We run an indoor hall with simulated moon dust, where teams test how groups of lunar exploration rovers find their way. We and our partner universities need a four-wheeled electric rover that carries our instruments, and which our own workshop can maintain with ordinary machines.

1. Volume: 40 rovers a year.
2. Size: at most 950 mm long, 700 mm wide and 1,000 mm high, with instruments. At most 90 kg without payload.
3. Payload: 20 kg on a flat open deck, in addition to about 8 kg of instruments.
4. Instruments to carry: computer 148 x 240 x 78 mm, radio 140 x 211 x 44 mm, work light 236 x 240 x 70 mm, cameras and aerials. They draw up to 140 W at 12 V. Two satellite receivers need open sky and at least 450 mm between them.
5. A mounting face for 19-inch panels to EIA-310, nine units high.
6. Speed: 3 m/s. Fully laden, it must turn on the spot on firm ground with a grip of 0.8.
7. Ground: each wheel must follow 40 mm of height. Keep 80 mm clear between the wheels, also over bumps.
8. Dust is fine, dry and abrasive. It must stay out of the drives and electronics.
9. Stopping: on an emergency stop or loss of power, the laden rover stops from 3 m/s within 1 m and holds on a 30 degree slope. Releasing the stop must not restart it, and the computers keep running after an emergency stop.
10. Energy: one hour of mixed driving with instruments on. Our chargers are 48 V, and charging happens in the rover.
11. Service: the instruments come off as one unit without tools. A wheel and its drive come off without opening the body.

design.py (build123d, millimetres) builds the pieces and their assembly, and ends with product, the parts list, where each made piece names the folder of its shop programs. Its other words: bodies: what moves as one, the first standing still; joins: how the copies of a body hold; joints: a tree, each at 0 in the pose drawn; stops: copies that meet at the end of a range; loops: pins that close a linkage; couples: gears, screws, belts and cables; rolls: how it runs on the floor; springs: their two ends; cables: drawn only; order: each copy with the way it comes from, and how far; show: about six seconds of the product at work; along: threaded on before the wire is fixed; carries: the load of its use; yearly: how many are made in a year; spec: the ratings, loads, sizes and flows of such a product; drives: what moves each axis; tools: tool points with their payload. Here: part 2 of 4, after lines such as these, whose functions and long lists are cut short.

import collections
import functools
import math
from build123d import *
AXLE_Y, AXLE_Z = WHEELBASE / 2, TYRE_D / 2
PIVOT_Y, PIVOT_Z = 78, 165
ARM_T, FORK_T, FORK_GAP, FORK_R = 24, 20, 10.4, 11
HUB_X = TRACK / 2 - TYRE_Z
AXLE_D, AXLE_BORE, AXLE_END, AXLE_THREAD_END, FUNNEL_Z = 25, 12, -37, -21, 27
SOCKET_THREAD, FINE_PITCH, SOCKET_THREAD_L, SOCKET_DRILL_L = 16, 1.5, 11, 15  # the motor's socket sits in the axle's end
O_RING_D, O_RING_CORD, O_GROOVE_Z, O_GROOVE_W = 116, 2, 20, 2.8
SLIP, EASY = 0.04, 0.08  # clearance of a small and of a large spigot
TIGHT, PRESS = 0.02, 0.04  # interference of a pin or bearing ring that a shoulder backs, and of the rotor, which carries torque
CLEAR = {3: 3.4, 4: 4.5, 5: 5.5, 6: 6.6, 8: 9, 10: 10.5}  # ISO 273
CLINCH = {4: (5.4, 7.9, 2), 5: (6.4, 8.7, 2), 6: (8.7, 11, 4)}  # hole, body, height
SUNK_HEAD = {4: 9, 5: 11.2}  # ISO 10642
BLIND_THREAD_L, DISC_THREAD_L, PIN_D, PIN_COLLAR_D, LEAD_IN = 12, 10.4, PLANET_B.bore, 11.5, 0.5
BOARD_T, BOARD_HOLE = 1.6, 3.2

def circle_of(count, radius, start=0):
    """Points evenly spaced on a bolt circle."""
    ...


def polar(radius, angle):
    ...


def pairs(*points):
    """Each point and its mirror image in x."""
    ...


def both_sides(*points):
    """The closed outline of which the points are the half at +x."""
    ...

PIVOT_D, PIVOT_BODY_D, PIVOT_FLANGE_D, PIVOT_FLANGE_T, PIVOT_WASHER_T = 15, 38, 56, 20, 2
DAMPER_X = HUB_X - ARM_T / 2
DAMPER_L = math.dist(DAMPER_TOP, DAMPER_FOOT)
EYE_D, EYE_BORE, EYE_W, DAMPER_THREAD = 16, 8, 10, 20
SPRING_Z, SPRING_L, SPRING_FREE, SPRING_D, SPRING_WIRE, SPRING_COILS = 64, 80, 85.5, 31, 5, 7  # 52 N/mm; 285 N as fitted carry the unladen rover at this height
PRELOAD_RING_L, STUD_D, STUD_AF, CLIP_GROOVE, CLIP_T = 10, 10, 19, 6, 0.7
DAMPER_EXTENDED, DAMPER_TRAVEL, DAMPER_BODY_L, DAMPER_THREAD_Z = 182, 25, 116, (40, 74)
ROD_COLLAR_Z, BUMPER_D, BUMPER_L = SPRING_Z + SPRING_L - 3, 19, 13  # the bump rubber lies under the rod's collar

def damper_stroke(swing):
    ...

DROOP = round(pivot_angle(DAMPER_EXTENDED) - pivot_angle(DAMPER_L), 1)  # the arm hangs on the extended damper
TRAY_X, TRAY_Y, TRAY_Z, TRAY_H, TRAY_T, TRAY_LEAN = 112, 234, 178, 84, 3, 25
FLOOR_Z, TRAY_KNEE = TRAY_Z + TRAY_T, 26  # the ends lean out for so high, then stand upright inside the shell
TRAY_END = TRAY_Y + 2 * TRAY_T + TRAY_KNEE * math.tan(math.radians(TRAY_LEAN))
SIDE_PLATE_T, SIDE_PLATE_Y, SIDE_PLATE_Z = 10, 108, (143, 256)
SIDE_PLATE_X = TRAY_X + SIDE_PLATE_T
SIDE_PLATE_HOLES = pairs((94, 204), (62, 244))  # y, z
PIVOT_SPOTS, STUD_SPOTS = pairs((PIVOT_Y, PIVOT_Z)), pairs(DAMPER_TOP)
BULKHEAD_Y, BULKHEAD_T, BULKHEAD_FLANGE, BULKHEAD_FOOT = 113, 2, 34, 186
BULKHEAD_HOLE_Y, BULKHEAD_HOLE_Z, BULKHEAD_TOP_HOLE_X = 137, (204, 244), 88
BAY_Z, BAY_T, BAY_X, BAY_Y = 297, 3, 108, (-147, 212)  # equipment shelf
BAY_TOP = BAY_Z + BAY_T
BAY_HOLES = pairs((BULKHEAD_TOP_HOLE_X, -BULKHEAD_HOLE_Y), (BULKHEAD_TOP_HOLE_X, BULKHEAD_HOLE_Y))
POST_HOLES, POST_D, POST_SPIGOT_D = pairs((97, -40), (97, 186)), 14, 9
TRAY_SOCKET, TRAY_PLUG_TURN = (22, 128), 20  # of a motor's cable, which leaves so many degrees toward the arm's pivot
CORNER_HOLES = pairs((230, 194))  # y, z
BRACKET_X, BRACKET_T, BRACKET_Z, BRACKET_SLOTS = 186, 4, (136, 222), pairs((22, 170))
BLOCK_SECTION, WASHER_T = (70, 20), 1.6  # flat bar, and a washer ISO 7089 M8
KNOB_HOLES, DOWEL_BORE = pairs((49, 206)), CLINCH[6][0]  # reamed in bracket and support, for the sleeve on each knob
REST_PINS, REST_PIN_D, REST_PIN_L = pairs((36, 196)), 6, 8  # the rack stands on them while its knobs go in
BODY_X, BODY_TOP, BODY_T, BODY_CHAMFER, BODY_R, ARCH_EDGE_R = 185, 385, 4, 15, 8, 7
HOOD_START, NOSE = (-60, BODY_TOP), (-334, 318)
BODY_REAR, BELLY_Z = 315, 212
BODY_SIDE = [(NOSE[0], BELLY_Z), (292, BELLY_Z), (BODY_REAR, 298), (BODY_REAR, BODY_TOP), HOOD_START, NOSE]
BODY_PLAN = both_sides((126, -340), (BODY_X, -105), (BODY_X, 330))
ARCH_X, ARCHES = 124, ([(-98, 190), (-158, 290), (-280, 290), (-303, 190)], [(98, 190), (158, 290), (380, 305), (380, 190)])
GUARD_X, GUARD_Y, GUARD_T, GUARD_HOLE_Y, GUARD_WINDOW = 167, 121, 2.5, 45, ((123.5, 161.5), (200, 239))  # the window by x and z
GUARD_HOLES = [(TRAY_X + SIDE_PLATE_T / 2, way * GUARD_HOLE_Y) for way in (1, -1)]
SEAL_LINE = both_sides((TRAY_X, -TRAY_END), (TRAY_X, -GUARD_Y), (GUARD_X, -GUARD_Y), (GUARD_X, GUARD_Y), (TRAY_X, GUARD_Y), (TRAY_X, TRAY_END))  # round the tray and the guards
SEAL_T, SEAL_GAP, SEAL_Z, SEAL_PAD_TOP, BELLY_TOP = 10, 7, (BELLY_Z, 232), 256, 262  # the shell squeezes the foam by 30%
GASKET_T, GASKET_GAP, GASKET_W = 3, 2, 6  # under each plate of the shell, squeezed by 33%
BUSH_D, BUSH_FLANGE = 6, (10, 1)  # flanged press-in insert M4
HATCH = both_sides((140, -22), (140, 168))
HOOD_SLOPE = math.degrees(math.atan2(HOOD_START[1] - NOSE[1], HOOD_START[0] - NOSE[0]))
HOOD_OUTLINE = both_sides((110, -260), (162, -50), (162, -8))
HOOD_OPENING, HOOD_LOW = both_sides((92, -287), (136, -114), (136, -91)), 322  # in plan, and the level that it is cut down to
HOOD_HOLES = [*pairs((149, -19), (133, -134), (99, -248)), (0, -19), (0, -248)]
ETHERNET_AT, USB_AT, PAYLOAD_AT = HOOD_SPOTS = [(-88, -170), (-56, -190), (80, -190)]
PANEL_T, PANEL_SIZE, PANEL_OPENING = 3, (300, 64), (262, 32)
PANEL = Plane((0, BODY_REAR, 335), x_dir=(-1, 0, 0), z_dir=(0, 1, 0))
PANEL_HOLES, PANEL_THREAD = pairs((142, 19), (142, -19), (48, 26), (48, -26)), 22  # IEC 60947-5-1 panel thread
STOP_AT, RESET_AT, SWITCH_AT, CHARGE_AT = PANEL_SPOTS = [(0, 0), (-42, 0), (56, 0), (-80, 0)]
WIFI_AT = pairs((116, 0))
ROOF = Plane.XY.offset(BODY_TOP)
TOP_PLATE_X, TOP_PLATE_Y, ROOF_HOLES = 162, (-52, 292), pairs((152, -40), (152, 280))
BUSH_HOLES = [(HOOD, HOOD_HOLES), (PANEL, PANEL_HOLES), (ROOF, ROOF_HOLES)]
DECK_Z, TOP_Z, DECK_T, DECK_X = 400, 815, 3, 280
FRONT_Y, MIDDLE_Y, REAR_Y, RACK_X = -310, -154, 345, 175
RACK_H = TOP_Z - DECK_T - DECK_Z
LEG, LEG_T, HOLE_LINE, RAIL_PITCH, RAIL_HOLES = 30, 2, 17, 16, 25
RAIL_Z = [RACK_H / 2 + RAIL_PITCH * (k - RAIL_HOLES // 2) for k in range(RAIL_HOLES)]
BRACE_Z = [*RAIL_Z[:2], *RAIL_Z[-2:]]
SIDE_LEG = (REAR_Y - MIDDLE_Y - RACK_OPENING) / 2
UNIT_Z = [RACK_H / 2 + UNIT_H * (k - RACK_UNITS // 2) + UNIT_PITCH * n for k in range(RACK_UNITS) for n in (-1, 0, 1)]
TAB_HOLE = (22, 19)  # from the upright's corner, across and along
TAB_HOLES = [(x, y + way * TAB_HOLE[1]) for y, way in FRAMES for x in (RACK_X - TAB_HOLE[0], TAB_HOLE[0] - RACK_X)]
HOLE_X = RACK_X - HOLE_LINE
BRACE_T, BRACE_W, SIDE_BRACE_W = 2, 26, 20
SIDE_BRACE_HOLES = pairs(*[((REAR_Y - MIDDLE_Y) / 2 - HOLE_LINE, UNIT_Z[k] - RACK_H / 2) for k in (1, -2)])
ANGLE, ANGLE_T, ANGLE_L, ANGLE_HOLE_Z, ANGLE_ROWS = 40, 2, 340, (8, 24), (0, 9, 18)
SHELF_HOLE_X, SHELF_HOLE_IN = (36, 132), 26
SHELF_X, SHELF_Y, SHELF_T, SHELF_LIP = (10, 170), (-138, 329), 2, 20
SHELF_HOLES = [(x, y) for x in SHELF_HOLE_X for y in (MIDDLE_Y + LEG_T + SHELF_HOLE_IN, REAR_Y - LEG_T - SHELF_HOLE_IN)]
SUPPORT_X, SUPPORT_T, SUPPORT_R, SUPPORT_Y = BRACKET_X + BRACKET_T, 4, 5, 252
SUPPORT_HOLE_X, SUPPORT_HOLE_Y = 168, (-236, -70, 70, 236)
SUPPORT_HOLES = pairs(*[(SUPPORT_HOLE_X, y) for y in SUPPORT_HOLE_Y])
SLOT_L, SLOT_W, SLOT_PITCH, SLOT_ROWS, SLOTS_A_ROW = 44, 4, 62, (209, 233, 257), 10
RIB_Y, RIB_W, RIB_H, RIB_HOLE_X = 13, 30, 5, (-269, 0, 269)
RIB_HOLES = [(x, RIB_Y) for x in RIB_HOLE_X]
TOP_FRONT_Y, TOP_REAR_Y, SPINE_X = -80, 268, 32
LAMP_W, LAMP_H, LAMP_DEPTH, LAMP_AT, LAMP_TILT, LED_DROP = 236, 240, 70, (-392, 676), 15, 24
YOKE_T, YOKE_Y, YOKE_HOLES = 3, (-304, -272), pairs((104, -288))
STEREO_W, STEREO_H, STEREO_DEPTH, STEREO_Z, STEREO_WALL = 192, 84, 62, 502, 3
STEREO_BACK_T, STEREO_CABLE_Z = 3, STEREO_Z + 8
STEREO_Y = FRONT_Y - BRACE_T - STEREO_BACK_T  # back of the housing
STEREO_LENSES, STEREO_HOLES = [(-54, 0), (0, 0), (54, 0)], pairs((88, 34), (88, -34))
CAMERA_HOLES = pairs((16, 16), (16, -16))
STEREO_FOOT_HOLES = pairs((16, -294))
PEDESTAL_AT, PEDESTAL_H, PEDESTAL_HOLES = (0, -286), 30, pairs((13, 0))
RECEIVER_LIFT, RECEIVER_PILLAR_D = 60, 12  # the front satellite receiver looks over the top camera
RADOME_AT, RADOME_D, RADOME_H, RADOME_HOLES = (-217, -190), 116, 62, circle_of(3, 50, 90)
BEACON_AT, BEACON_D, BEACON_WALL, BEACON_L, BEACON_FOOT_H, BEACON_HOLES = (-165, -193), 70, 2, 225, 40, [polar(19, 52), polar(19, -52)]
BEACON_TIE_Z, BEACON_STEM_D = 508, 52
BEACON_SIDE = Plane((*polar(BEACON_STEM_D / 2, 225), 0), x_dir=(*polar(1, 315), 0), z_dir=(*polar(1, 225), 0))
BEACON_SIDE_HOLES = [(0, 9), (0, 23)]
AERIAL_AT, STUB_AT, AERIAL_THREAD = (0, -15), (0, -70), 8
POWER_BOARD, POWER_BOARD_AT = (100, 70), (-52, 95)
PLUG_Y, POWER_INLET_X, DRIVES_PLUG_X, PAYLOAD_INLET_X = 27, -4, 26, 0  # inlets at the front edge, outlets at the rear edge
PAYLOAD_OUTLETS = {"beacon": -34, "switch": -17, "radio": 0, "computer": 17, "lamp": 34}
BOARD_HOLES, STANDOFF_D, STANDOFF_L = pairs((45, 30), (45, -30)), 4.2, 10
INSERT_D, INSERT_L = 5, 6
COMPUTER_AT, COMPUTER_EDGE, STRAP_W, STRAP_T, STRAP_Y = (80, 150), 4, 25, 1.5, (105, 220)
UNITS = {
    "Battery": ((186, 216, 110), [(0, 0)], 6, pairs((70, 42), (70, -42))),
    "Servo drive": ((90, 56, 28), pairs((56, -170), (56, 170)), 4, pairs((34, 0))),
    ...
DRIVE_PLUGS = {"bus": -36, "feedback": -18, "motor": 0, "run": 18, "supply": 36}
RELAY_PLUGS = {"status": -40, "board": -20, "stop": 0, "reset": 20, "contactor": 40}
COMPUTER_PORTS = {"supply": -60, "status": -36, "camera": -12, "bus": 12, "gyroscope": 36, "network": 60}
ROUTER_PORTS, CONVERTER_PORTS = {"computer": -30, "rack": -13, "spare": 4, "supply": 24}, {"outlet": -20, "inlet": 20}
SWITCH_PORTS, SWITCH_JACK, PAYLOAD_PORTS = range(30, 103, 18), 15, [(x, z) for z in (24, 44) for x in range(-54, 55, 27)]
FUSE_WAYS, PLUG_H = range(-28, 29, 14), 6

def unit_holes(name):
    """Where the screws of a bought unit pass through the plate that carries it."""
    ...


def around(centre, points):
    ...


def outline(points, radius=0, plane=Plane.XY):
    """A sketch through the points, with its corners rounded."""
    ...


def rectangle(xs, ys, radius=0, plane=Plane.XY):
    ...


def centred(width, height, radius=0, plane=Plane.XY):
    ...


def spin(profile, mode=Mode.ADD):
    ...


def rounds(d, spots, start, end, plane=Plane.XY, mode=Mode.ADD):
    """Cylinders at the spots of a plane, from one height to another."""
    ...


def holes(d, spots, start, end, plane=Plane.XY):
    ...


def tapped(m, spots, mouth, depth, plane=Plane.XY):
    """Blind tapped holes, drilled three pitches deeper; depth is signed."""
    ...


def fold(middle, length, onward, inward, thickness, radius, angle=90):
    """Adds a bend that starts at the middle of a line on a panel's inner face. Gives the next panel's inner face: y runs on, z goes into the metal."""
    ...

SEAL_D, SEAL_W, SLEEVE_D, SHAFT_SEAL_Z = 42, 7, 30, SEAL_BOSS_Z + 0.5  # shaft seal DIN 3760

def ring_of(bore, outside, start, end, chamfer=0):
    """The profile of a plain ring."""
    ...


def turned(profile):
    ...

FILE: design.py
STUD_HEX_L, STUD_SHANK_L, STUD_THREAD_Z, STUD_CORNERS = DAMPER_X - EYE_W / 2 - 0.2 - SIDE_PLATE_X, 26, -SIDE_PLATE_T - 0.5, 22
STUD_GROOVE_Z = STUD_HEX_L + EYE_W + 0.4
DAMPER_STUD = [
    (0, -STUD_SHANK_L), (STUD_D, -STUD_SHANK_L, 1), (STUD_D, 0), (STUD_CORNERS, 0), (STUD_CORNERS, STUD_HEX_L),
    (EYE_BORE - SLIP, STUD_HEX_L), (EYE_BORE - SLIP, STUD_GROOVE_Z + 3, 0.5), (0, STUD_GROOVE_Z + 3),
]
STUD_GROOVE = (STUD_GROOVE_Z, STUD_GROOVE_Z + CLIP_T + 0.05)  # for a clip DIN 6799


def make_damper_stud():
    """Its plain shank fills the side plate, and bears the 1550 N of a 3 g knock at 320 MPa."""
    with BuildPart() as stud:
        spin(DAMPER_STUD)
        with BuildSketch():
            RegularPolygon(STUD_AF / 2, 6, major_radius=False)
        extrude(amount=50, both=True, mode=Mode.INTERSECT)
        spin(ring_of(CLIP_GROOVE, 9, *STUD_GROOVE), Mode.SUBTRACT)
    return stud.part


PRELOAD_RING = ring_of(DAMPER_THREAD, SPRING_D, SPRING_Z - PRELOAD_RING_L, SPRING_Z, 0.5)

RING_MOUTHS = [Plane((*polar(SPRING_D / 2, angle), SPRING_Z - PRELOAD_RING_L / 2), z_dir=(*polar(1, angle), 0)) for angle in range(0, 360, 60)]
SPANNER_HOLE_D, SPANNER_HOLE_L, SET_SCREW_L = 4, 3, 5


def make_preload_ring():
    """It lies in the open, between tyre and side support. A hook spanner turns it by five holes; a set screw in the sixth locks it."""
    with BuildPart() as ring:
        spin(PRELOAD_RING)
        holes(4, [(0, 0)], 0, DAMPER_THREAD / 2 - SPRING_D / 2 - 1, RING_MOUTHS[0])
        for mouth in RING_MOUTHS[1:]:
            holes(SPANNER_HOLE_D, [(0, 0)], 0, -SPANNER_HOLE_L, mouth)
    return ring.part


def make_spring():
    return turned(ring_of(SPRING_D - 2 * SPRING_WIRE, SPRING_D, 0, SPRING_L))


ROD_D, PISTON_L, CYLINDER_TOP = 7, 8, DAMPER_BODY_L - 10
PISTON_Z = CYLINDER_TOP - PISTON_L - damper_stroke(-DROOP)


def damper_eye(z):
    rounds(EYE_D, [(0, z)], -EYE_W / 2, EYE_W / 2, Plane.YZ)
    holes(EYE_BORE + SLIP, [(0, z)], -EYE_W, EYE_W, Plane.YZ)


def make_damper_body():
    low, high = DAMPER_THREAD_Z
    with BuildPart() as body:
        spin([(0, 6), (9, 6), (9, 16), (DAMPER_THREAD - 2, 22), (DAMPER_THREAD - 2, low), (DAMPER_THREAD, low), (DAMPER_THREAD, high), (DAMPER_THREAD - 1, high),
              (DAMPER_THREAD - 1, DAMPER_BODY_L, 1), (0, DAMPER_BODY_L)])
        damper_eye(0)
        holes(15, [(0, 0)], CYLINDER_TOP - PISTON_L - DAMPER_TRAVEL, CYLINDER_TOP)
        holes(ROD_D + 0.1, [(0, 0)], CYLINDER_TOP, DAMPER_BODY_L)
    return body.part


def make_damper_rod():
    seat = SPRING_Z + SPRING_L
    with BuildPart() as rod:
        spin([(0, PISTON_Z), (14.9, PISTON_Z), (14.9, PISTON_Z + PISTON_L), (ROD_D, PISTON_Z + PISTON_L), (ROD_D, ROD_COLLAR_Z), (20, ROD_COLLAR_Z), (20, seat), (SPRING_D, seat),
              (SPRING_D, seat + 3), (9, seat + 9), (9, DAMPER_L - 6), (0, DAMPER_L - 6)])
        damper_eye(DAMPER_L)
    return rod.part


def make_bump_rubber():
    """The damper's body meets it at 900 N. The 1550 N of a 3 g knock squeeze it by 2.5 mm, and leave the piston 6 mm from the bottom."""
    tip = ROD_COLLAR_Z - BUMPER_L
    return turned([(ROD_D, tip), (BUMPER_D, tip, 2), (BUMPER_D, ROD_COLLAR_Z), (ROD_D, ROD_COLLAR_Z)])


# ================================================================ chassis
BULKHEAD_HOLES = [(way * BULKHEAD_HOLE_Y, z) for way in (1, -1) for z in BULKHEAD_HOLE_Z]
TRAY_UNITS = ["Servo drive", "Brake chopper"]


def lowered(points, by):
    return [(u, v - by) for u, v in points]


def make_tray():  # a bead of sealant closes its corners
    t, flat = TRAY_T, TRAY_X - 2 * TRAY_T
    wall, between, slope = TRAY_H - 2 * t, flat + t - 0.5, TRAY_KNEE / math.cos(math.radians(TRAY_LEAN))
    with BuildPart() as tray:
        extrude(centred(2 * flat, 2 * TRAY_Y), amount=t)
        for way in (1, -1):
            side = fold((way * flat, 0, t), 2 * TRAY_Y, (way, 0, 0), (0, 0, 1), t, t)
            extrude(outline(both_sides((TRAY_Y, 0), (TRAY_Y + 6, 2), (TRAY_END, TRAY_KNEE), (TRAY_END, wall)), plane=side), amount=t)
            end = fold((0, way * TRAY_Y, t), 2 * flat, (0, way, 0), (0, 0, 1), t, t, 90 - TRAY_LEAN)
            extrude(outline(both_sides((flat, 0), (between, 4), (between, slope)), plane=end), amount=t)
            upper = fold(end.from_local_coords((0, slope)), 2 * between, end.y_dir, -end.z_dir, t, t, TRAY_LEAN)
            extrude(rectangle((-between, between), (0, wall - TRAY_KNEE), plane=upper), amount=t)
        holes(CLINCH[6][0], lowered(SIDE_PLATE_HOLES, TRAY_Z), -TRAY_X, TRAY_X, Plane.YZ)
        holes(CLEAR[5], lowered(BULKHEAD_HOLES, TRAY_Z), -TRAY_X, TRAY_X, Plane.YZ)
        holes(CLEAR[STUD_D], lowered(STUD_SPOTS, TRAY_Z), -TRAY_X, TRAY_X, Plane.YZ)
        holes(CLINCH[5][0], lowered(CORNER_HOLES, TRAY_Z), -TRAY_X, TRAY_X, Plane.YZ)
        holes(SOCKET_THREAD + 0.5, pairs(TRAY_SOCKET, (TRAY_SOCKET[0], -TRAY_SOCKET[1])), 0, t)
        holes(CLEAR[6], unit_holes("Battery"), 0, t)
        holes(CLEAR[4], [spot for name in TRAY_UNITS for spot in unit_holes(name)], 0, t)
    return tray.part


def make_bulkhead():
    """Its web stands on y = 0 and its flanges point to +y."""
    t, top, side_top = BULKHEAD_T, BAY_Z - BULKHEAD_FOOT, TRAY_Z + TRAY_H - BULKHEAD_FOOT
    flat = TRAY_X - TRAY_T - 2 * t
    with BuildPart() as bulkhead:
        with BuildSketch(Plane.XZ):
            Polygon(*both_sides((flat, 0), (flat, side_top), (flat - 6, side_top), (flat - 6, top - 2 * t)), align=None)
            add(rectangle((-62, 62), (34, 88), 10), mode=Mode.SUBTRACT)
        extrude(amount=-t)
        for way in (1, -1):
            side = fold((way * flat, t, side_top / 2), side_top, (way, 0, 0), (0, 1, 0), t, t)
            extrude(rectangle((-side_top / 2, side_top / 2), (0, BULKHEAD_FLANGE - 2 * t), plane=side), amount=t)
        lid = fold((0, t, top - 2 * t), 2 * flat - 12, (0, 0, 1), (0, 1, 0), t, t)
        extrude(rectangle((6 - flat, flat - 6), (0, BULKHEAD_FLANGE - 2 * t), plane=lid), amount=t)
        line = BULKHEAD_HOLE_Y - BULKHEAD_Y
        holes(CLINCH[5][0], [(line, z - BULKHEAD_FOOT) for z in BULKHEAD_HOLE_Z], -TRAY_X, TRAY_X, Plane.YZ)
        holes(CLINCH[5][0], pairs((BULKHEAD_TOP_HOLE_X, line)), top - t, top)
    return bulkhead.part


BAY_UNITS = ["Base computer", "Router", "Gyroscope", "Converter", "Contactor", "Fuse block", "Stop relay"]


def make_equipment_shelf():
    with BuildPart() as shelf:
        extrude(rectangle((-BAY_X, BAY_X), BAY_Y, 6), amount=BAY_T)
        holes(CLEAR[5], BAY_HOLES + POST_HOLES, 0, BAY_T)
        holes(CLEAR[4], [spot for name in BAY_UNITS for spot in unit_holes(name)], 0, BAY_T)
        holes(STANDOFF_D, around(POWER_BOARD_AT, BOARD_HOLES), 0, BAY_T)
    return shelf.part


POST_SHOULDER, POST_L, POST_THREAD_L = BODY_TOP - BODY_T - BAY_TOP, BODY_TOP + GASKET_GAP - BAY_TOP, 12
SHELL_POST = [(0, 0), (POST_D, 0, 0.5), (POST_D, POST_SHOULDER), (POST_SPIGOT_D, POST_SHOULDER), (POST_SPIGOT_D, POST_L, 0.5), (0, POST_L)]


def make_shell_post():
    """The shell lies on its shoulder; the top plate is screwed onto its spigot, metal to metal."""
    with BuildPart() as post:
        spin(SHELL_POST)
        tapped(5, [(0, 0)], 0, POST_THREAD_L)
        tapped(5, [(0, 0)], POST_L, -POST_THREAD_L)
    return post.part


SIDE_PLATE_EDGE = Plane((0, SIDE_PLATE_Z[1] - PIVOT_Z, SIDE_PLATE_T / 2), x_dir=(1, 0, 0), z_dir=(0, 1, 0))


def make_side_plate():
    low, high = SIDE_PLATE_Z
    with BuildPart() as plate:
        extrude(outline(lowered(both_sides((SIDE_PLATE_Y - 12, low), (SIDE_PLATE_Y, PIVOT_Z), (SIDE_PLATE_Y, 216), (72, high)), PIVOT_Z), 10), amount=SIDE_PLATE_T)
        extrude(rectangle((-62, 62), (26, 58), 12), amount=SIDE_PLATE_T, mode=Mode.SUBTRACT)
        holes(PIVOT_D + TIGHT, lowered(PIVOT_SPOTS, PIVOT_Z), 0, SIDE_PLATE_T)
        holes(STUD_D + SLIP / 2, lowered(STUD_SPOTS, PIVOT_Z), 0, SIDE_PLATE_T)
        holes(8, lowered(BRACKET_SLOTS, PIVOT_Z), 0, SIDE_PLATE_T)
        holes(CLEAR[6], lowered(SIDE_PLATE_HOLES, PIVOT_Z), 0, SIDE_PLATE_T)
        tapped(4, pairs((GUARD_HOLE_Y, 0)), 0, -BLIND_THREAD_L, SIDE_PLATE_EDGE)
    return plate.part


BLOCK_L, BLOCK_HOLES = BRACKET_X - SIDE_PLATE_X, lowered(BRACKET_SLOTS, BRACKET_SLOTS[0][1])


def make_bracket_block():
    with BuildPart() as block:
        extrude(centred(*BLOCK_SECTION), amount=BLOCK_L)
        holes(CLEAR[8], BLOCK_HOLES, 0, BLOCK_L)
    return block.part


def make_rack_bracket():
    low, high = BRACKET_Z
    with BuildPart() as bracket:
        with BuildSketch():
            add(outline(lowered(both_sides((39, low), (39, 191), (63, 191), (63, high)), low), 10))
            with Locations(*[(y, z - low + 3) for y, z in BRACKET_SLOTS]):
                SlotOverall(20, CLEAR[8], rotation=90, mode=Mode.SUBTRACT)
        extrude(amount=BRACKET_T)
        holes(DOWEL_BORE, lowered(KNOB_HOLES, low), 0, BRACKET_T)
        holes(REST_PIN_D - TIGHT, lowered(REST_PINS, low), 0, BRACKET_T)
    return bracket.part


KNOB_D, KNOB_STUD_L, KNOB_FLANGE_T, DOWEL_L = 14, 16, 2, SUPPORT_T + BRACKET_T - 1.3
KNOB_SLEEVE = [(6.1, -DOWEL_L), (DOWEL_BORE - SLIP, -DOWEL_L, 0.6), (DOWEL_BORE - SLIP, 0), (KNOB_D, 0), (KNOB_D, KNOB_FLANGE_T, 0.3), (6.1, KNOB_FLANGE_T)]


def make_knob_sleeve():
    """Bonded on a knob's stud, it dowels the side support to the bracket, so the rack does not depend on the knob's grip."""
    return turned(KNOB_SLEEVE)


@functools.cache
def body_skin(inset):
    """The body as one solid, so far under its outer face."""
    with BuildPart() as hull:
        extrude(outline(BODY_SIDE, plane=Plane.YZ), amount=BODY_X, both=True)
        extrude(outline(BODY_PLAN), amount=BODY_TOP, mode=Mode.INTERSECT)
        roof = hull.faces().filter_by(lambda face: face.normal_at().Z > 0.9)
        chamfer([edge for face in roof for edge in face.edges() if (edge.center() - Vector(0, *HOOD_START)).length > 1], BODY_CHAMFER)
        offset(amount=-BODY_R, kind=Kind.INTERSECTION)
        offset(amount=BODY_R - inset, kind=Kind.ARC)
        for arch in ARCHES:
            with BuildPart(mode=Mode.PRIVATE) as scoop:
                with BuildSketch(Plane.YZ.offset(ARCH_X - inset)):
                    add(outline(arch, 18))
                    if inset:
                        offset(amount=inset)
                extrude(amount=BODY_X - ARCH_X + 20)
                fillet(scoop.faces().sort_by(Axis.X)[0].edges(), 6 + inset)
            add([scoop.part, scoop.part.mirror(Plane.YZ)], mode=Mode.SUBTRACT)
        sides = {}
        for face in hull.faces():
            for edge in face.edges():
                sides.setdefault(edge, []).append(face)
        fillet([edge for edge, (a, *b) in sides.items() if b and edge.length > 0.01 and a.normal_at(edge @ 0.5).dot(b[0].normal_at(edge @ 0.5)) < 0.99], ARCH_EDGE_R - inset)
    return hull.part


OPENING_R, POST_HOLE_D = 8, POST_SPIGOT_D + 0.5


def grown(sketch, by):
    with BuildSketch() as larger:
        add(sketch)
        offset(amount=by)
    return larger.sketch


def make_body_shell():
    with BuildPart() as shell:
        add(body_skin(0))
        add(body_skin(BODY_T), mode=Mode.SUBTRACT)
        extrude(grown(outline(SEAL_LINE), SEAL_GAP), amount=BELLY_TOP, mode=Mode.SUBTRACT)
        extrude(outline(HOOD_OPENING, OPENING_R, Plane.XY.offset(HOOD_LOW)), amount=BODY_TOP - HOOD_LOW, mode=Mode.SUBTRACT)
        for opening in (outline(HATCH, OPENING_R, ROOF), centred(*PANEL_OPENING, OPENING_R, PANEL)):
            extrude(opening, amount=-BODY_T - 1, mode=Mode.SUBTRACT)
        holes(POST_HOLE_D, POST_HOLES, BODY_TOP, BODY_TOP - BODY_T - 1)
        for face, spots in BUSH_HOLES:
            holes(BUSH_D, spots, 0, -BODY_T - 1, face)
    return shell.part


def make_damper_guard():
    """A hood over the two dampers of one side, which lies on the side plate; a bead of sealant closes its seam on the tray."""
    top = SIDE_PLATE_Z[1]
    with BuildPart() as guard:
        extrude(rectangle((TRAY_X + 0.3, GUARD_X), (-GUARD_Y, GUARD_Y), plane=Plane.XY.offset(BELLY_Z)), amount=top + GUARD_T - BELLY_Z)
        extrude(rectangle((TRAY_X, GUARD_X - GUARD_T), (GUARD_T - GUARD_Y, GUARD_Y - GUARD_T)), amount=top, mode=Mode.SUBTRACT)
        extrude(rectangle(*GUARD_WINDOW, 3, Plane.XZ), amount=GUARD_Y, both=True, mode=Mode.SUBTRACT)
        holes(CLEAR[4], GUARD_HOLES, top, top + GUARD_T)
    return guard.part


def make_belly_seal():
    """Foam tape round the tray and the guards, on which the shell's cut edge bears; it rises where that edge climbs the wheel arches."""
    with BuildPart() as seal:
        with BuildSketch(Plane.XY.offset(SEAL_Z[0])):
            add(grown(outline(SEAL_LINE), SEAL_T))
            add(outline(SEAL_LINE), mode=Mode.SUBTRACT)
        extrude(amount=SEAL_PAD_TOP - SEAL_Z[0])
        for ys in ((-BODY_REAR, -GUARD_Y - SEAL_T), (-90, 90), (GUARD_Y + SEAL_T, BODY_REAR)):
            extrude(rectangle((-BODY_X, BODY_X), ys, plane=Plane.XY.offset(SEAL_Z[1])), amount=SEAL_PAD_TOP, mode=Mode.SUBTRACT)
        window = rectangle(*GUARD_WINDOW, 3, Plane.XZ)
        extrude([window.face(), window.mirror(Plane.YZ).face()], amount=BODY_REAR, both=True, mode=Mode.SUBTRACT)
    return seal.part


def gasket(opening):
    """A frame of foam round an opening of the shell."""
    with BuildPart() as frame:
        with BuildSketch():
            add(grown(opening, 1 + GASKET_W))
            add(grown(opening, 1), mode=Mode.SUBTRACT)
        extrude(amount=GASKET_T)
    return frame.part


def make_hatch_gasket():
    return gasket(outline(HATCH, OPENING_R))


def make_post_gasket():
    """A foam ring round a shell post, whose hole in the roof lies outside the hatch gasket."""
    return turned(ring_of(POST_HOLE_D, POST_HOLE_D + 10, 0, GASKET_T))


def make_hood_gasket():
    return gasket(outline([(x, (y - HOOD_START[0]) / math.cos(math.radians(HOOD_SLOPE))) for x, y in HOOD_OPENING], OPENING_R))


def make_panel_gasket():
    return gasket(centred(*PANEL_OPENING, OPENING_R))


def make_top_plate():
    with BuildPart() as plate:
        extrude(rectangle((-TOP_PLATE_X, TOP_PLATE_X), TOP_PLATE_Y, 10), amount=PANEL_T)
        holes(CLEAR[5], POST_HOLES, 0, PANEL_T)
        holes(CLEAR[4], ROOF_HOLES, 0, PANEL_T)
    return plate.part


def make_hood_plate():
    with BuildPart() as plate:
        extrude(outline(HOOD_OUTLINE, 8), amount=PANEL_T)
        holes(CLEAR[4], HOOD_HOLES, 0, PANEL_T)
        holes(PANEL_THREAD + 0.5, HOOD_SPOTS, 0, PANEL_T)
    return plate.part


def make_rear_panel():
    with BuildPart() as panel:
        extrude(centred(*PANEL_SIZE, 6), amount=PANEL_T)
        holes(CLEAR[4], PANEL_HOLES, 0, PANEL_T)
        holes(PANEL_THREAD + 0.5, PANEL_SPOTS, 0, PANEL_T)
        holes(CLEAR[AERIAL_THREAD], WIFI_AT, 0, PANEL_T)
    return panel.part


def bare_board(size):
    with BuildPart() as board:
        extrude(centred(*size, 3), amount=BOARD_T)
        holes(BOARD_HOLE, BOARD_HOLES, 0, BOARD_T)
    return board.part


def make_power_board():
    return bare_board(POWER_BOARD)


# ================================================================ rack
def make_side_support():
    """Its plate stands on x = 0, its flange lies under z = 0 and points to -x."""
    t, top = SUPPORT_T, DECK_Z - DECK_T
    bend, notch = top - t - SUPPORT_R, REST_PIN_D / 2 + 0.1
    with BuildPart() as support:
        with BuildSketch(Plane.YZ) as plate:
            Polygon(*lowered(both_sides((104, 193), (109, 229), (SUPPORT_Y, bend - 10), (SUPPORT_Y, bend)), top), align=None)
            fillet(plate.vertices().filter_by(lambda v: v.Y < -100), 14)
            window = outline(lowered([(20, 254), (81, 254), (210, 371), (20, 371)], top), 9)
            add([window, window.mirror(Plane.YZ)], mode=Mode.SUBTRACT)
            with Locations(*lowered(pairs((PIVOT_Y, PIVOT_Z + 11)), top)):
                Circle(21, mode=Mode.SUBTRACT)
            with Locations(*lowered(REST_PINS, top)):
                Circle(notch, mode=Mode.SUBTRACT)
                Polygon(*both_sides((2 * notch, -2 * notch), polar(notch, 25)), align=None, mode=Mode.SUBTRACT)
        extrude(amount=t)
        flange = fold((0, 0, bend - top), 2 * SUPPORT_Y, (0, 0, 1), (-1, 0, 0), t, SUPPORT_R)
        extrude(rectangle((-SUPPORT_Y, SUPPORT_Y), (0, SUPPORT_X - SUPPORT_R - SUPPORT_HOLE_X + 9), plane=flange), amount=t)
        holes(DOWEL_BORE, lowered(KNOB_HOLES, top), 0, t, Plane.YZ)
        holes(CLINCH[5][0], [(SUPPORT_HOLE_X - SUPPORT_X, y) for y in SUPPORT_HOLE_Y], -t, 0)
    return support.part


DECK_MIDDLE = (FRONT_Y + REAR_Y) / 2
WING_SLOTS = pairs(*[(x, DECK_MIDDLE + SLOT_PITCH * (k - (SLOTS_A_ROW - 1) / 2 + (0.125 if row % 2 else -0.125))) for row, x in enumerate(SLOT_ROWS) for k in range(SLOTS_A_ROW)])
STRAP_X = UNITS["Payload computer"][0][0] / 2 + STRAP_T
STRAP_SLOTS = [(30 * k, y) for k in range(-4, 5) for y in (-78, -10)] + [(COMPUTER_AT[0] + way * STRAP_X, y) for way in (1, -1) for y in STRAP_Y]


def make_lower_deck():
    with BuildPart() as deck:
        with BuildSketch():
            add(rectangle((-DECK_X, DECK_X), (FRONT_Y, REAR_Y), 10))
            with Locations(*WING_SLOTS, *STRAP_SLOTS):
                SlotOverall(SLOT_L, SLOT_W, rotation=90, mode=Mode.SUBTRACT)
        extrude(amount=DECK_T)
        holes(CLEAR[5], TAB_HOLES + SUPPORT_HOLES, 0, DECK_T)
        holes(CLEAR[4], unit_holes("Rack fuse box") + unit_holes("Payload computer") + unit_holes("Deck camera") + around(BEACON_AT, BEACON_HOLES), 0, DECK_T)
        holes(CLINCH[4][0], STEREO_FOOT_HOLES, 0, DECK_T)
        holes(CLINCH[5][0], RIB_HOLES, 0, DECK_T)
    return deck.part


def make_deck_rib():
    """A steel bar across the lower deck, which stiffens its wings. It and its sunk screws stay below the lowest panel unit."""
    with BuildPart() as rib:
        extrude(centred(2 * DECK_X, RIB_W), amount=RIB_H)
        with Locations(*[(x, 0, RIB_H) for x in RIB_HOLE_X]):
            CounterSinkHole(CLEAR[5] / 2, SUNK_HEAD[5] / 2, RIB_H, 90)
    return rib.part


TOP_CABLE_HOLES, GROMMET_D = [(72, -226), (72, 306), (0, -172)], 16


def make_top_deck():
    with BuildPart() as deck:
        extrude(outline(both_sides((DECK_X, FRONT_Y), (DECK_X, TOP_FRONT_Y), (SPINE_X, TOP_FRONT_Y), (SPINE_X, TOP_REAR_Y), (DECK_X, TOP_REAR_Y), (DECK_X, REAR_Y)), 8), amount=DECK_T)
        holes(CLEAR[5], TAB_HOLES + YOKE_HOLES, 0, DECK_T)
        holes(CLEAR[4], unit_holes("Satellite antenna") + unit_holes("Network switch") + around(RADOME_AT, RADOME_HOLES) + around(PEDESTAL_AT, PEDESTAL_HOLES), 0, DECK_T)
        holes(CLEAR[AERIAL_THREAD], [AERIAL_AT, STUB_AT, RADOME_AT], 0, DECK_T)
        holes(GROMMET_D, TOP_CABLE_HOLES, 0, DECK_T)
    return deck.part


def upright(cross_holes, side_leg, side_holes):
    """An angle with its corner on the z axis and its legs along -x and +y, and a foot folded at each end."""
    t, length = LEG_T, RACK_H - 4 * LEG_T
    with BuildPart() as post:
        extrude(rectangle((-LEG, -2 * t), (2 * t, RACK_H - 2 * t), plane=Plane.XZ), amount=-t)
        side = fold((-2 * t, t, RACK_H / 2), length, (1, 0, 0), (0, 1, 0), t, t)
        extrude(rectangle((-length / 2, length / 2), (0, side_leg - 2 * t), plane=side), amount=t)
        width = LEG - 4 * t
        for z, way in ((2 * t, -1), (RACK_H - 2 * t, 1)):
            foot = fold((width / 2 - LEG, t, z), width, (0, 0, way), (0, 1, 0), t, t)
            extrude(rectangle((-width / 2, width / 2), (0, LEG - 2 * t), plane=foot), amount=t)
        holes(CLINCH[5][0], [(-TAB_HOLE[0], TAB_HOLE[1])], 0, RACK_H)
        holes(CLINCH[5][0], [(-HOLE_LINE, z) for z in cross_holes], 0, -t, Plane.XZ)
        if side_holes:
            holes(CLINCH[5][0], [(HOLE_LINE, z) for z in side_holes], 0, -t, Plane.YZ)
    return post.part


def make_front_upright():
    return upright(BRACE_Z, LEG, [])


def make_rack_rail():
    return upright(RAIL_Z, SIDE_LEG, UNIT_Z)


def cross(half_w, half_h, width, pad):
    """Two diagonals between four corner pads."""
    with BuildSketch() as sketch:
        slope = math.degrees(math.atan2(half_h, half_w))
        for way in (1, -1):
            Rectangle(2 * math.hypot(half_w, half_h), width, rotation=way * slope)
        fillet(sketch.vertices().filter_by(lambda v: math.hypot(v.X, v.Y) < 2 * width), 12)
        with Locations(*pairs((half_w, half_h), (half_w, -half_h))):
            RectangleRounded(*pad, 10)
    return sketch.sketch


BRACE_HOLES = pairs(*[(HOLE_X, z - RACK_H / 2) for z in BRACE_Z])


def make_cross_brace():
    with BuildPart() as brace:
        extrude(cross(HOLE_X, RACK_H / 2 - sum(RAIL_Z[:2]) / 2, BRACE_W, (2 * HOLE_LINE, 38)), amount=BRACE_T)
        holes(CLEAR[5], BRACE_HOLES, 0, BRACE_T)
    return brace.part


def make_side_brace():
    with BuildPart() as brace:
        extrude(cross(*SIDE_BRACE_HOLES[2], SIDE_BRACE_W, (26, 26)), amount=BRACE_T)
        holes(CLEAR[5], SIDE_BRACE_HOLES, 0, BRACE_T)
    return brace.part


ANGLE_WALL_HOLES = pairs(*[(HOLE_X, z) for z in ANGLE_HOLE_Z])
ANGLE_FOOT_HOLES = pairs(*[(x, SHELF_HOLE_IN) for x in SHELF_HOLE_X])


def make_slide_angle():
    with BuildPart() as angle:
        extrude(outline([(0, 0), (ANGLE, 0), (ANGLE, ANGLE_T), (ANGLE_T, ANGLE_T), (ANGLE_T, ANGLE), (0, ANGLE)], plane=Plane.YZ), amount=ANGLE_L / 2, both=True)
        holes(CLINCH[5][0], ANGLE_WALL_HOLES, 0, -ANGLE_T, Plane.XZ)
        holes(CLINCH[5][0], ANGLE_FOOT_HOLES, 0, ANGLE_T)
    return angle.part


SHELF_SLOTS = [(x, y) for x in range(42, 139, 32) for y in range(-100, 31, 13)]


def make_radio_shelf():
    t, length = SHELF_T, SHELF_Y[1] - SHELF_Y[0]
    flat = (SHELF_X[0] + 2 * t, SHELF_X[1] - 2 * t)
    with BuildPart() as shelf:
        with BuildSketch():
            add(rectangle(flat, SHELF_Y))
            with Locations(*SHELF_SLOTS):
                SlotOverall(24, 5, mode=Mode.SUBTRACT)
        extrude(amount=t)
        for x, way in zip(flat, (-1, 1)):
            lip = fold((x, sum(SHELF_Y) / 2, t), length, (way, 0, 0), (0, 0, 1), t, t)
            extrude(rectangle((-length / 2, length / 2), (0, SHELF_LIP - 2 * t), plane=lip), amount=t)
        holes(CLEAR[5], SHELF_HOLES, 0, t)
        holes(CLEAR[4], unit_holes("Radio"), 0, t)
    return shelf.part


def make_lamp_yoke():
    """Its web lies under z = 0."""
    t, top = YOKE_T, TOP_Z - DECK_T
    flat, bend = LAMP_W / 2 - t, top - 2 * t
    back, front = YOKE_Y[1], YOKE_Y[0]
    eye_y, eye_z = LAMP_AT
    with BuildPart() as yoke:
        extrude(rectangle((-flat, flat), YOKE_Y), amount=-t)
        for way in (1, -1):
            fold((way * flat, sum(YOKE_Y) / 2, -t), back - front, (way, 0, 0), (0, 0, -1), t, t)
            with BuildSketch(Plane.YZ.offset(way * LAMP_W / 2)) as arm:
                Polygon(*lowered([(back, bend), (back, 781), (-330, 781), (eye_y + 8, eye_z - 22), (eye_y - 22, eye_z - 8), (-346, bend - 3), (front, bend - 3), (front, bend)], top), align=None)
                fillet(arm.vertices().filter_by(lambda v: v.X < -320), 10)
            extrude(amount=way * t)
        holes(CLEAR[8], [(eye_y, eye_z - top)], -LAMP_W, LAMP_W, Plane.YZ)
        holes(CLINCH[5][0], YOKE_HOLES, -t, 0)
        holes(CLEAR[4], around(PEDESTAL_AT, PEDESTAL_HOLES), -t, 0)
    return yoke.part

def make_camera_bracket():
    """The back of the three-lens camera, on y = 0, and its stem down to a foot on z = 0."""
    t, middle, stem = STEREO_BACK_T, STEREO_Z - DECK_Z, 28
    with BuildPart() as bracket:
        with BuildSketch(Plane.XZ):
            with Locations((0, middle)):
                RectangleRounded(STEREO_W, STEREO_H, 6)
            add(rectangle((-stem, stem), (2 * t, middle)))
        extrude(amount=-t)
        foot = fold((0, t, 2 * t), 2 * stem, (0, 0, -1), (0, 1, 0), t, t)
        extrude(rectangle((-stem, stem), (0, 30), plane=foot), amount=t)
        holes(CLEAR[4], around((0, middle), STEREO_HOLES), 0, -t, Plane.XZ)
        holes(GROMMET_D, [(0, STEREO_CABLE_Z - DECK_Z)], 0, -t, Plane.XZ)
        holes(CLEAR[4], lowered(STEREO_FOOT_HOLES, STEREO_Y), 0, t)
    return bracket.part


def make_camera_housing():
    with BuildPart() as housing:
        extrude(centred(STEREO_W, STEREO_H, 6), amount=STEREO_DEPTH)
        fillet(housing.faces().sort_by(Axis.Z)[-1].edges(), 2)
        extrude(centred(STEREO_W - 2 * STEREO_WALL, STEREO_H - 2 * STEREO_WALL, 3), amount=STEREO_DEPTH - STEREO_WALL, mode=Mode.SUBTRACT)
        rounds(12, STEREO_HOLES, 0, STEREO_DEPTH - STEREO_WALL)
        rounds(30, STEREO_LENSES[1:2], STEREO_DEPTH, STEREO_DEPTH + 16)
        holes(22, STEREO_LENSES, STEREO_DEPTH - STEREO_WALL, STEREO_DEPTH + 16)
        holes(CLEAR[3], [spot for lens in STEREO_LENSES for spot in around(lens, CAMERA_HOLES)], STEREO_DEPTH - STEREO_WALL, STEREO_DEPTH)
        holes(INSERT_D, STEREO_HOLES, 0, INSERT_L + 4)
    return housing.part


def make_camera_pedestal():
    with BuildPart() as pedestal:
        extrude(centred(50, 40, 5), amount=10)
        extrude(centred(42, 30, 5), amount=PEDESTAL_H)
        holes(CLEAR[4], PEDESTAL_HOLES, 0, PEDESTAL_H)
    return pedestal.part


def make_receiver_pillar():
    return turned(ring_of(CLEAR[4], RECEIVER_PILLAR_D, 0, RECEIVER_LIFT, 0.3))


def make_radome():
    with BuildPart() as radome:
        rounds(RADOME_D, [(0, 0)], 0, RADOME_H)
        fillet(radome.faces().sort_by(Axis.Z)[-1].edges(), 5)
        rounds(RADOME_D + 10, [(0, 0)], 0, 3)
        holes(RADOME_D - 6, [(0, 0)], 0, RADOME_H - 3)
        rounds(13, RADOME_HOLES, 0, 14)
        holes(INSERT_D, RADOME_HOLES, 0, INSERT_L + 4)
    return radome.part


BEACON_SPIGOT_D, LED_STICK_D = BEACON_D - 2 * BEACON_WALL - 0.4, 14


def make_beacon_foot():
    with BuildPart() as foot:
        spin([(26, 0), (BEACON_STEM_D, 0), (BEACON_STEM_D, BEACON_FOOT_H - 10), (BEACON_D, BEACON_FOOT_H - 3), (BEACON_D, BEACON_FOOT_H), (BEACON_SPIGOT_D, BEACON_FOOT_H), (BEACON_SPIGOT_D, BEACON_FOOT_H + 10, 1),
              (LED_STICK_D + 0.3, BEACON_FOOT_H + 10, 0.5), (LED_STICK_D + 0.3, BEACON_FOOT_H - 4), (8, BEACON_FOOT_H - 4), (8, BEACON_FOOT_H - 8), (26, BEACON_FOOT_H - 8)])
        extrude(rectangle((0, 30), (-5, 5)), amount=20, mode=Mode.SUBTRACT)
        holes(INSERT_D, BEACON_HOLES, 0, INSERT_L + 4)
        rounds(10, BEACON_SIDE_HOLES, -2, 0, BEACON_SIDE)
        holes(INSERT_D, BEACON_SIDE_HOLES, 0, -INSERT_L - 4, BEACON_SIDE)
    return foot.part


def make_beacon_tube():
    return turned(ring_of(BEACON_D - 2 * BEACON_WALL, BEACON_D, 0, BEACON_L))


def make_beacon_cap():
    return turned([(BEACON_SPIGOT_D - 5, -10), (BEACON_SPIGOT_D, -10, 1), (BEACON_SPIGOT_D, 0), (BEACON_D, 0), (BEACON_D, 4, 1.5), (0, 4), (0, 0), (BEACON_SPIGOT_D - 5, 0)])


# ================================================================ standard parts
def hexagon(across_flats, start, end, mode=Mode.ADD):
    with BuildSketch(Plane.XY.offset(start)) as sketch:
        RegularPolygon(across_flats / 2, 6, major_radius=False)
    extrude(sketch.sketch, amount=end - start, mode=mode)


@functools.cache
def make_screw(standard):
    """A socket cap (ISO 4762), button head (ISO 7380) or countersunk (ISO 10642) screw."""
    kind, size = standard.split(" M")
    m, length = map(int, size.split("x"))
    with BuildPart() as screw:
        if kind == "ISO4762":
            d, under, top = {3: 5.5, 4: 7, 5: 8.5, 6: 10, 8: 13}[m], 0, m
            head = [(d, 0), (d, top, m / 10)]
        elif kind == "ISO7380":
            d, under, top = {3: 5.7, 4: 7.6, 5: 9.5, 6: 10.5, 8: 14}[m], 0, 0.55 * m
            head = [(d, 0), (d, 0.15 * top), (0.85 * d, 0.6 * top), (0.5 * d + 0.2 * m, top)]
        else:
            under, top, head = (m - SUNK_HEAD[m]) / 2, 0, [(SUNK_HEAD[m], 0)]
        spin([(0, -length), (m, -length, m / 10), (m, under), *head, (0, top)])
        hexagon((0.75 if kind == "ISO4762" else 0.6) * m, under + 0.45 * (top - under), top, Mode.SUBTRACT)
    return screw.part


FORK_THREAD, FORK_THREAD_Z = 6, (-FORK_T, -FORK_T - 11)  # shoulder screw ISO 7379


def make_damper_bolt():
    """The damper's eye turns on its ground shoulder; the nut seats on the shoulder's end, and leaves the fork open."""
    shoulder, (seat, tip) = EYE_BORE - SLIP, FORK_THREAD_Z
    with BuildPart() as bolt:
        spin([(0, tip), (FORK_THREAD, tip, 0.6), (FORK_THREAD, seat), (shoulder, seat), (shoulder, 0), (13, 0), (13, 5.5, 0.6), (0, 5.5)])
        hexagon(4, 2.2, 5.5, Mode.SUBTRACT)
    return bolt.part


def make_dowel(d, length):
    return turned([(0, 0), (d, 0, d / 10), (d, length, d / 10), (0, length)])


AXLE_NUT_D, AXLE_NUT_H = 38, 11


def make_axle_nut():
    with BuildPart() as nut:
        spin(ring_of(AXLE_D, AXLE_NUT_D, 0, AXLE_NUT_H, 0.8))
        with BuildSketch():
            with PolarLocations(AXLE_NUT_D / 2, 4):
                Rectangle(4, 5)
        extrude(amount=AXLE_NUT_H, mode=Mode.SUBTRACT)
    return nut.part


def make_nut(m, across_flats, height, collar=0):
    with BuildPart() as nut:
        hexagon(across_flats, 0, height)
        if collar:
            rounds(0.93 * across_flats, [(0, 0)], height, height + collar)
        holes(m, [(0, 0)], 0, height + collar)
    return nut.part


def make_set_screw():
    with BuildPart() as screw:
        spin([(0, -SET_SCREW_L), (2.5, -SET_SCREW_L), (2.5, 1 - SET_SCREW_L), (4, 1.5 - SET_SCREW_L), (4, 0), (0, 0)])
        hexagon(2, -2, 0, Mode.SUBTRACT)
    return screw.part


def make_clinch_nut(m):
    hole, body, height = CLINCH[m]
    return turned([(m, -0.9), (hole, -0.9), (hole, 0), (body, 0), (body, height), (m, height)])


def make_bearing_ring(bearing, outer):
    _, bore, outside, width = bearing
    race = bore + 0.32 * (outside - bore)
    return turned(ring_of(race + 0.6, outside, 0, width, 0.3) if outer else ring_of(bore, race, 0, width, 0.3))


def make_o_ring():
    with BuildPart() as ring:
        Torus((O_RING_D + O_RING_CORD) / 2, O_RING_CORD / 2)
    return ring.part


def make_shaft_seal():
    return turned([(SLEEVE_D + 4, 0), (SEAL_D, 0), (SEAL_D, SEAL_W), (SEAL_D - 3, SEAL_W), (SEAL_D - 3, 2), (SLEEVE_D + 4, 2), (SLEEVE_D + 3, 6), (SLEEVE_D - 0.3, 5.5), (SLEEVE_D - 0.3, 4.5)])


def make_clip():
    with BuildPart() as clip:
        spin(ring_of(CLIP_GROOVE, 12, 0, CLIP_T))
        extrude(outline([(0, -2.6), (8, -4), (8, 4), (0, 2.6)]), amount=CLIP_T, mode=Mode.SUBTRACT)
    return clip.part


def make_panel_bush():
    """Pressed into the shell from inside; the plate is screwed onto its end, metal to metal."""
    d, t = BUSH_FLANGE
    return turned([(4, -BODY_T - t), (d, -BODY_T - t), (d, -BODY_T), (BUSH_D, -BODY_T), (BUSH_D, GASKET_GAP, 0.3), (4, GASKET_GAP)])


def make_grommet():
    """It is pushed in from above, until its tapered lip springs out under the sheet."""
    head, lip = GROMMET_D + 4, GROMMET_D + 1.4
    return turned([(9, -3), (GROMMET_D - 1, -3), (lip, 0), (GROMMET_D, 0), (GROMMET_D, DECK_T), (head, DECK_T), (head, DECK_T + 1.5, 0.7), (9, DECK_T + 1.5)])


def make_cable_tie():
    """It lashes the beacon's tube to the rail behind it."""
    x, y, r = -RACK_X - BEACON_AT[0], MIDDLE_Y - BEACON_AT[1], BEACON_D / 2
    corners = [(x + LEG, y), (x + LEG, y + LEG_T), (x + LEG_T, y + SIDE_LEG), (x, y + SIDE_LEG)]
    tangent = lambda p, way: polar(r, math.degrees(math.atan2(p[1], p[0]) + way * math.acos(r / math.hypot(*p))))
    with BuildSketch() as inside:
        Circle(r)
        Polygon((0, 0), tangent(corners[0], -1), *corners, tangent(corners[-1], 1), align=None)
    with BuildPart() as tie:
        extrude(grown(inside.sketch, 1.3), amount=4.8)
        extrude(inside.sketch, amount=4.8, mode=Mode.SUBTRACT)
        extrude(rectangle((-BEACON_D / 2 - 6, -BEACON_D / 2 - 0.5), (-3.5, 3.5), 1, Plane.XY.offset(-1.4)), amount=7.6)
    return tie.part


def make_knob():
    with BuildPart() as knob:
        spin([(0, -KNOB_STUD_L), (6, -KNOB_STUD_L), (6, 0), (KNOB_D, 0), (KNOB_D, 9), (32, 12), (32, 22, 2), (0, 22)])
        holes(9, circle_of(6, 19), 0, 22)
    return knob.part


# ================================================================ bought units: cases and sockets only
def case(name, radius, edge=0):
    """The case of a bought unit, with the tapped holes in its base."""
    (width, depth, height), _, m, spots = UNITS[name]
    extrude(centred(width, depth, radius), amount=height - edge)
    if edge:
        loft([centred(width, depth, radius, Plane.XY.offset(height - edge)).face(), centred(width - 2 * edge, depth - 2 * edge, radius, Plane.XY.offset(height)).face()])
    holes(m, spots, 0, 2.5 * m)
    return width, depth, height


def sockets(size, spots, plane, depth):
    """Plugs that stand out of a face, or (depth < 0) sockets sunk into it."""
    for x, y in spots:
        extrude(centred(*size, plane=Plane(plane.location * Pos(x, y))), amount=depth, mode=Mode.ADD if depth > 0 else Mode.SUBTRACT)


def make_battery():
    with BuildPart() as battery:
        width, depth, height = case("Battery", 8, 3)
        rounds(14, [(x, 66) for x in (-34, 0, 34)], -depth / 2, -depth / 2 - 2, Plane.XZ)  # plus, the charging port, minus
    return battery.part


def plugged(name, size, spots):
    """A unit with plugs on its top."""
    with BuildPart() as unit:
        width, depth, height = case(name, 3)
        sockets(size, [(x, 0) for x in spots], Plane.XY.offset(height), PLUG_H)
    return unit.part


def make_servo_drive():
    return plugged("Servo drive", (14, 10), DRIVE_PLUGS.values())


def make_stop_relay():
    return plugged("Stop relay", (10, 20), RELAY_PLUGS.values())


def make_brake_chopper():
    return plugged("Brake chopper", (14, 10), [0])


def make_fuse_block():
    return plugged("Fuse block", (5, 19), FUSE_WAYS)


def make_rack_fuse_box():
    """A closed case with sealed plugs, since it stands in the open rack."""
    with BuildPart() as box:
        width, depth, height = case("Rack fuse box", 5)
        sockets((12, 12), [(PAYLOAD_INLET_X, -PLUG_Y), *[(x, PLUG_Y) for x in PAYLOAD_OUTLETS.values()]], Plane.XY.offset(height), PLUG_H)
    return box.part


def cooling_fins(width, depth, height):
    sockets((5, depth), [(x, 0) for x in range(10 - width // 2, width // 2 - 5, 10)], Plane.XY.offset(height), -6)


def make_base_computer():
    """Its sockets face the nose, where nothing stands before them."""
    with BuildPart() as computer:
        width, depth, height = case("Base computer", 3)
        cooling_fins(width, depth, height)
        sockets((15, 10), [(x, height / 2) for x in COMPUTER_PORTS.values()], Plane.XZ.offset(depth / 2), -6)
    return computer.part


def make_converter():
    with BuildPart() as converter:
        width, depth, height = case("Converter", 3)
        cooling_fins(width, depth, height)
        sockets((15, 10), [(y, height / 2) for y in CONVERTER_PORTS.values()], Plane.YZ.offset(6 - width / 2), -6)
    return converter.part


def make_router():
    *ports, jack = ROUTER_PORTS.values()
    with BuildPart() as router:
        width, depth, height = case("Router", 3, 1)
        sockets((14, 10), [(y, height / 2) for y in ports], Plane.YZ.offset(width / 2), -5)
        holes(6, [(jack, height / 2)], width / 2, width / 2 - 5, Plane.YZ)
    return router.part


def make_gyroscope():
    with BuildPart() as gyroscope:
        width, depth, height = case("Gyroscope", 3, 1)
        sockets((9, 4), [(0, height / 2)], Plane.XZ.offset(4 - depth / 2), -4)
    return gyroscope.part


def make_network_switch():
    with BuildPart() as switch:
        width, depth, height = case("Network switch", 4, 2)
        sockets((14, 12), [(0, z) for z in SWITCH_PORTS], Plane.XZ.offset(depth / 2), -6)
        holes(6, [(0, SWITCH_JACK)], depth / 2, depth / 2 - 6, Plane.XZ)
    return switch.part


def make_contactor():
    with BuildPart() as contactor:
        width, depth, height = case("Contactor", 12, 3)
        rounds(8, pairs((10, 0)), height, height + 7)
    return contactor.part


def make_payload_computer():
    with BuildPart() as computer:
        width, depth, height = case("Payload computer", 8, COMPUTER_EDGE)
        sockets((14, 6), [(20, 16), (48, 16)], Plane.YZ.offset(width / 2), -6)
        sockets((15, 12), PAYLOAD_PORTS, Plane.XZ.offset(depth / 2), -6)
    return computer.part


def make_strap():
    """A loop round the computer and under the deck."""
    half, height = STRAP_X - STRAP_T, UNITS["Payload computer"][0][2]
    with BuildPart() as strap:
        with BuildSketch(Plane.XZ):
            inside = outline(both_sides((half, -DECK_T), (half, height - COMPUTER_EDGE), (half - COMPUTER_EDGE, height)))
            add(inside)
            offset(amount=STRAP_T)
            add(inside, mode=Mode.SUBTRACT)
        extrude(amount=STRAP_W / 2, both=True)
    return strap.part


def make_deck_camera():
    with BuildPart() as camera:
        width, depth, height = case("Deck camera", 5, 3)
        rounds(24, [(30, 22)], depth / 2, depth / 2 + 14, Plane.XZ)
        holes(14, [(30, 22)], depth / 2 + 11, depth / 2 + 14, Plane.XZ)
    return camera.part


def make_radio():
    with BuildPart() as radio:
        width, depth, height = case("Radio", 3)
        rounds(7, [(y, 31) for y in range(-54, 91, 18)], width / 2, width / 2 + 8, Plane.YZ)
        holes(14, [(-82, 29)], width / 2 - 2, width / 2, Plane.YZ)
    return radio.part


def coaxial_box(length, ports):
    with BuildPart() as box:
        extrude(centred(50, length, 2), amount=18)
        rounds(7, [(18 * (k - (ports - 1) / 2), 9) for k in range(ports)], 25, 33, Plane.YZ)
    return box.part


def make_satellite_antenna():
    with BuildPart() as antenna:
        width, depth, height = case("Satellite antenna", 6, 4)
        holes(40, [(0, 0)], height - 1, height)
        for way in (1, -1):
            rounds(5, pairs((19, 6)), way * width / 2, way * (width / 2 + 1.5), Plane.YZ)
    return antenna.part


def make_camera_module():
    """It looks along +z from z = 0."""
    with BuildPart() as camera:
        extrude(centred(42, 42, 3), amount=-30)
        spin([(0, 0), (21, 0), (21, 5), (17, 5), (16, 4), (8, 5), (0, 5)])
        holes(3, CAMERA_HOLES, -7, 0)
    return camera.part


TOP_CAMERA_H, TOP_CAMERA_FRONT, LENS_THREAD, LENS_PITCH = 42, -21, 25.4, 0.794  # C-mount, 1 inch x 32


def make_top_camera():
    with BuildPart() as camera:
        extrude(centred(44, 42, 3), amount=TOP_CAMERA_H)
        rounds(5, pairs((16, 15), (16, -15)), TOP_CAMERA_H, TOP_CAMERA_H + 8)
        holes(4, PEDESTAL_HOLES, 0, 10)
        holes(LENS_THREAD, [(0, TOP_CAMERA_H / 2)], -TOP_CAMERA_FRONT, -TOP_CAMERA_FRONT - 6, Plane.XZ)
        sockets((16, 12), [(0, 14)], Plane.XZ.offset(TOP_CAMERA_FRONT), -0.5)
    return camera.part


def make_top_lens():
    return turned([(0, -4), (LENS_THREAD, -4), (LENS_THREAD, 0), (28, 0), (28, 10), (33, 12), (33, 26), (30, 27), (30, 42), (36, 46), (36, 66, 1), (30, 66), (28, 61), (14, 63), (0, 63)])


def aerial(profile):
    """An antenna on a threaded bulkhead jack, SMA inside."""
    return turned([(0, -11), (AERIAL_THREAD, -11), (AERIAL_THREAD, 0), *profile])


def panel_part(profile):
    """A part with a 22 mm panel thread and a contact block behind it."""
    return turned([(0, -34), (19, -34), (19, -12), (PANEL_THREAD, -12), (PANEL_THREAD, 0), *profile])


def make_data_socket():
    return panel_part([(28, 0), (28, 4, 1), (21, 4), (21, 7), (24, 8), (24, 18), (14, 24), (0, 24)])


def make_main_switch():
    with BuildPart() as switch:
        add(panel_part([(34, 0), (34, 8, 2), (0, 8)]))
        extrude(centred(8, 30, 3, Plane.XY.offset(8)), amount=12)
    return switch.part


LAMP_FACE = LAMP_DEPTH / 2
LAMP_GRIP = both_sides((68, 98), (80, LAMP_H / 2))
LAMP_GUARD = [(93, -88), (106, -80), (106, 70), (93, 80)]


def make_lamp():
    """The work light; it shines along +z."""
    with BuildPart() as lamp:
        extrude(centred(LAMP_W, LAMP_H, 28), amount=LAMP_FACE, both=True)
        chamfer(lamp.faces().sort_by(Axis.Z)[-1].edges() + lamp.faces().sort_by(Axis.Z)[0].edges(), 8)
        extrude(outline(LAMP_GRIP, plane=Plane.XY.offset(LAMP_FACE)), amount=-24, mode=Mode.SUBTRACT)
        with Locations((0, -LED_DROP, LAMP_FACE)):
            Cone(56, 66, 8, align=(Align.CENTER, Align.CENTER, Align.MAX), mode=Mode.SUBTRACT)
        extrude(rectangle((-16, 16), (78, 83), 2, Plane.XY.offset(LAMP_FACE)), amount=-1, mode=Mode.SUBTRACT)
        sockets((44, 12), pairs((58, -100)), Plane.XY.offset(LAMP_FACE), 1)
        rounds(6, around((0, -LED_DROP), circle_of(6, 43, 30)), LAMP_FACE - 8, LAMP_FACE - 6)
        extrude([rectangle((x - 3, x + 3), (-75, 75), plane=Plane.XY.offset(-LAMP_FACE)).face() for x in range(-72, 73, 12)], amount=8, mode=Mode.SUBTRACT)
        for way in (1, -1):
            holes(8, [(0, 0)], way * LAMP_W / 2, way * (LAMP_W / 2 - 16), Plane.YZ)
    return lamp.part


def make_lamp_emitter():
    with BuildPart() as emitter:
        rounds(64, [(0, -LED_DROP)], LAMP_FACE - 8, LAMP_FACE - 4)
        chamfer(emitter.faces().sort_by(Axis.Z)[-1].edges(), 2)
    return emitter.part


def make_lamp_grip():
    with BuildPart() as grip:
        extrude(outline(LAMP_GRIP, plane=Plane.XY.offset(LAMP_FACE - 24)), amount=22)
        chamfer(grip.edges().filter_by(Axis.X).group_by(Axis.Y)[-1].sort_by(Axis.Z)[-1], 5)
    return grip.part


def make_lamp_guard():
    with BuildPart() as guard:
        extrude(outline(LAMP_GUARD, 2, Plane.XY.offset(LAMP_FACE)), amount=4)
    return guard.part


# ================================================================ places
CORNERS = {"front left": (1, -1), "front right": (-1, -1), "rear right": (-1, 1), "rear left": (1, 1)}
UP, DOWN, FLIP = (0, 0, 1), (0, 0, -1), Rot(180, 0, 0)


def facing(origin, z_dir, x_dir=None):
    return Plane(origin, x_dir=x_dir, z_dir=z_dir).location


# Each hub's z points outward and its x at the arm's pivot; each damper's z runs from its lower eye to its upper one.
HUBS = [facing((side * HUB_X, end * AXLE_Y, AXLE_Z), (side, 0, 0), (0, end * (PIVOT_Y - AXLE_Y), PIVOT_Z - AXLE_Z)) for side, end in CORNERS.values()]
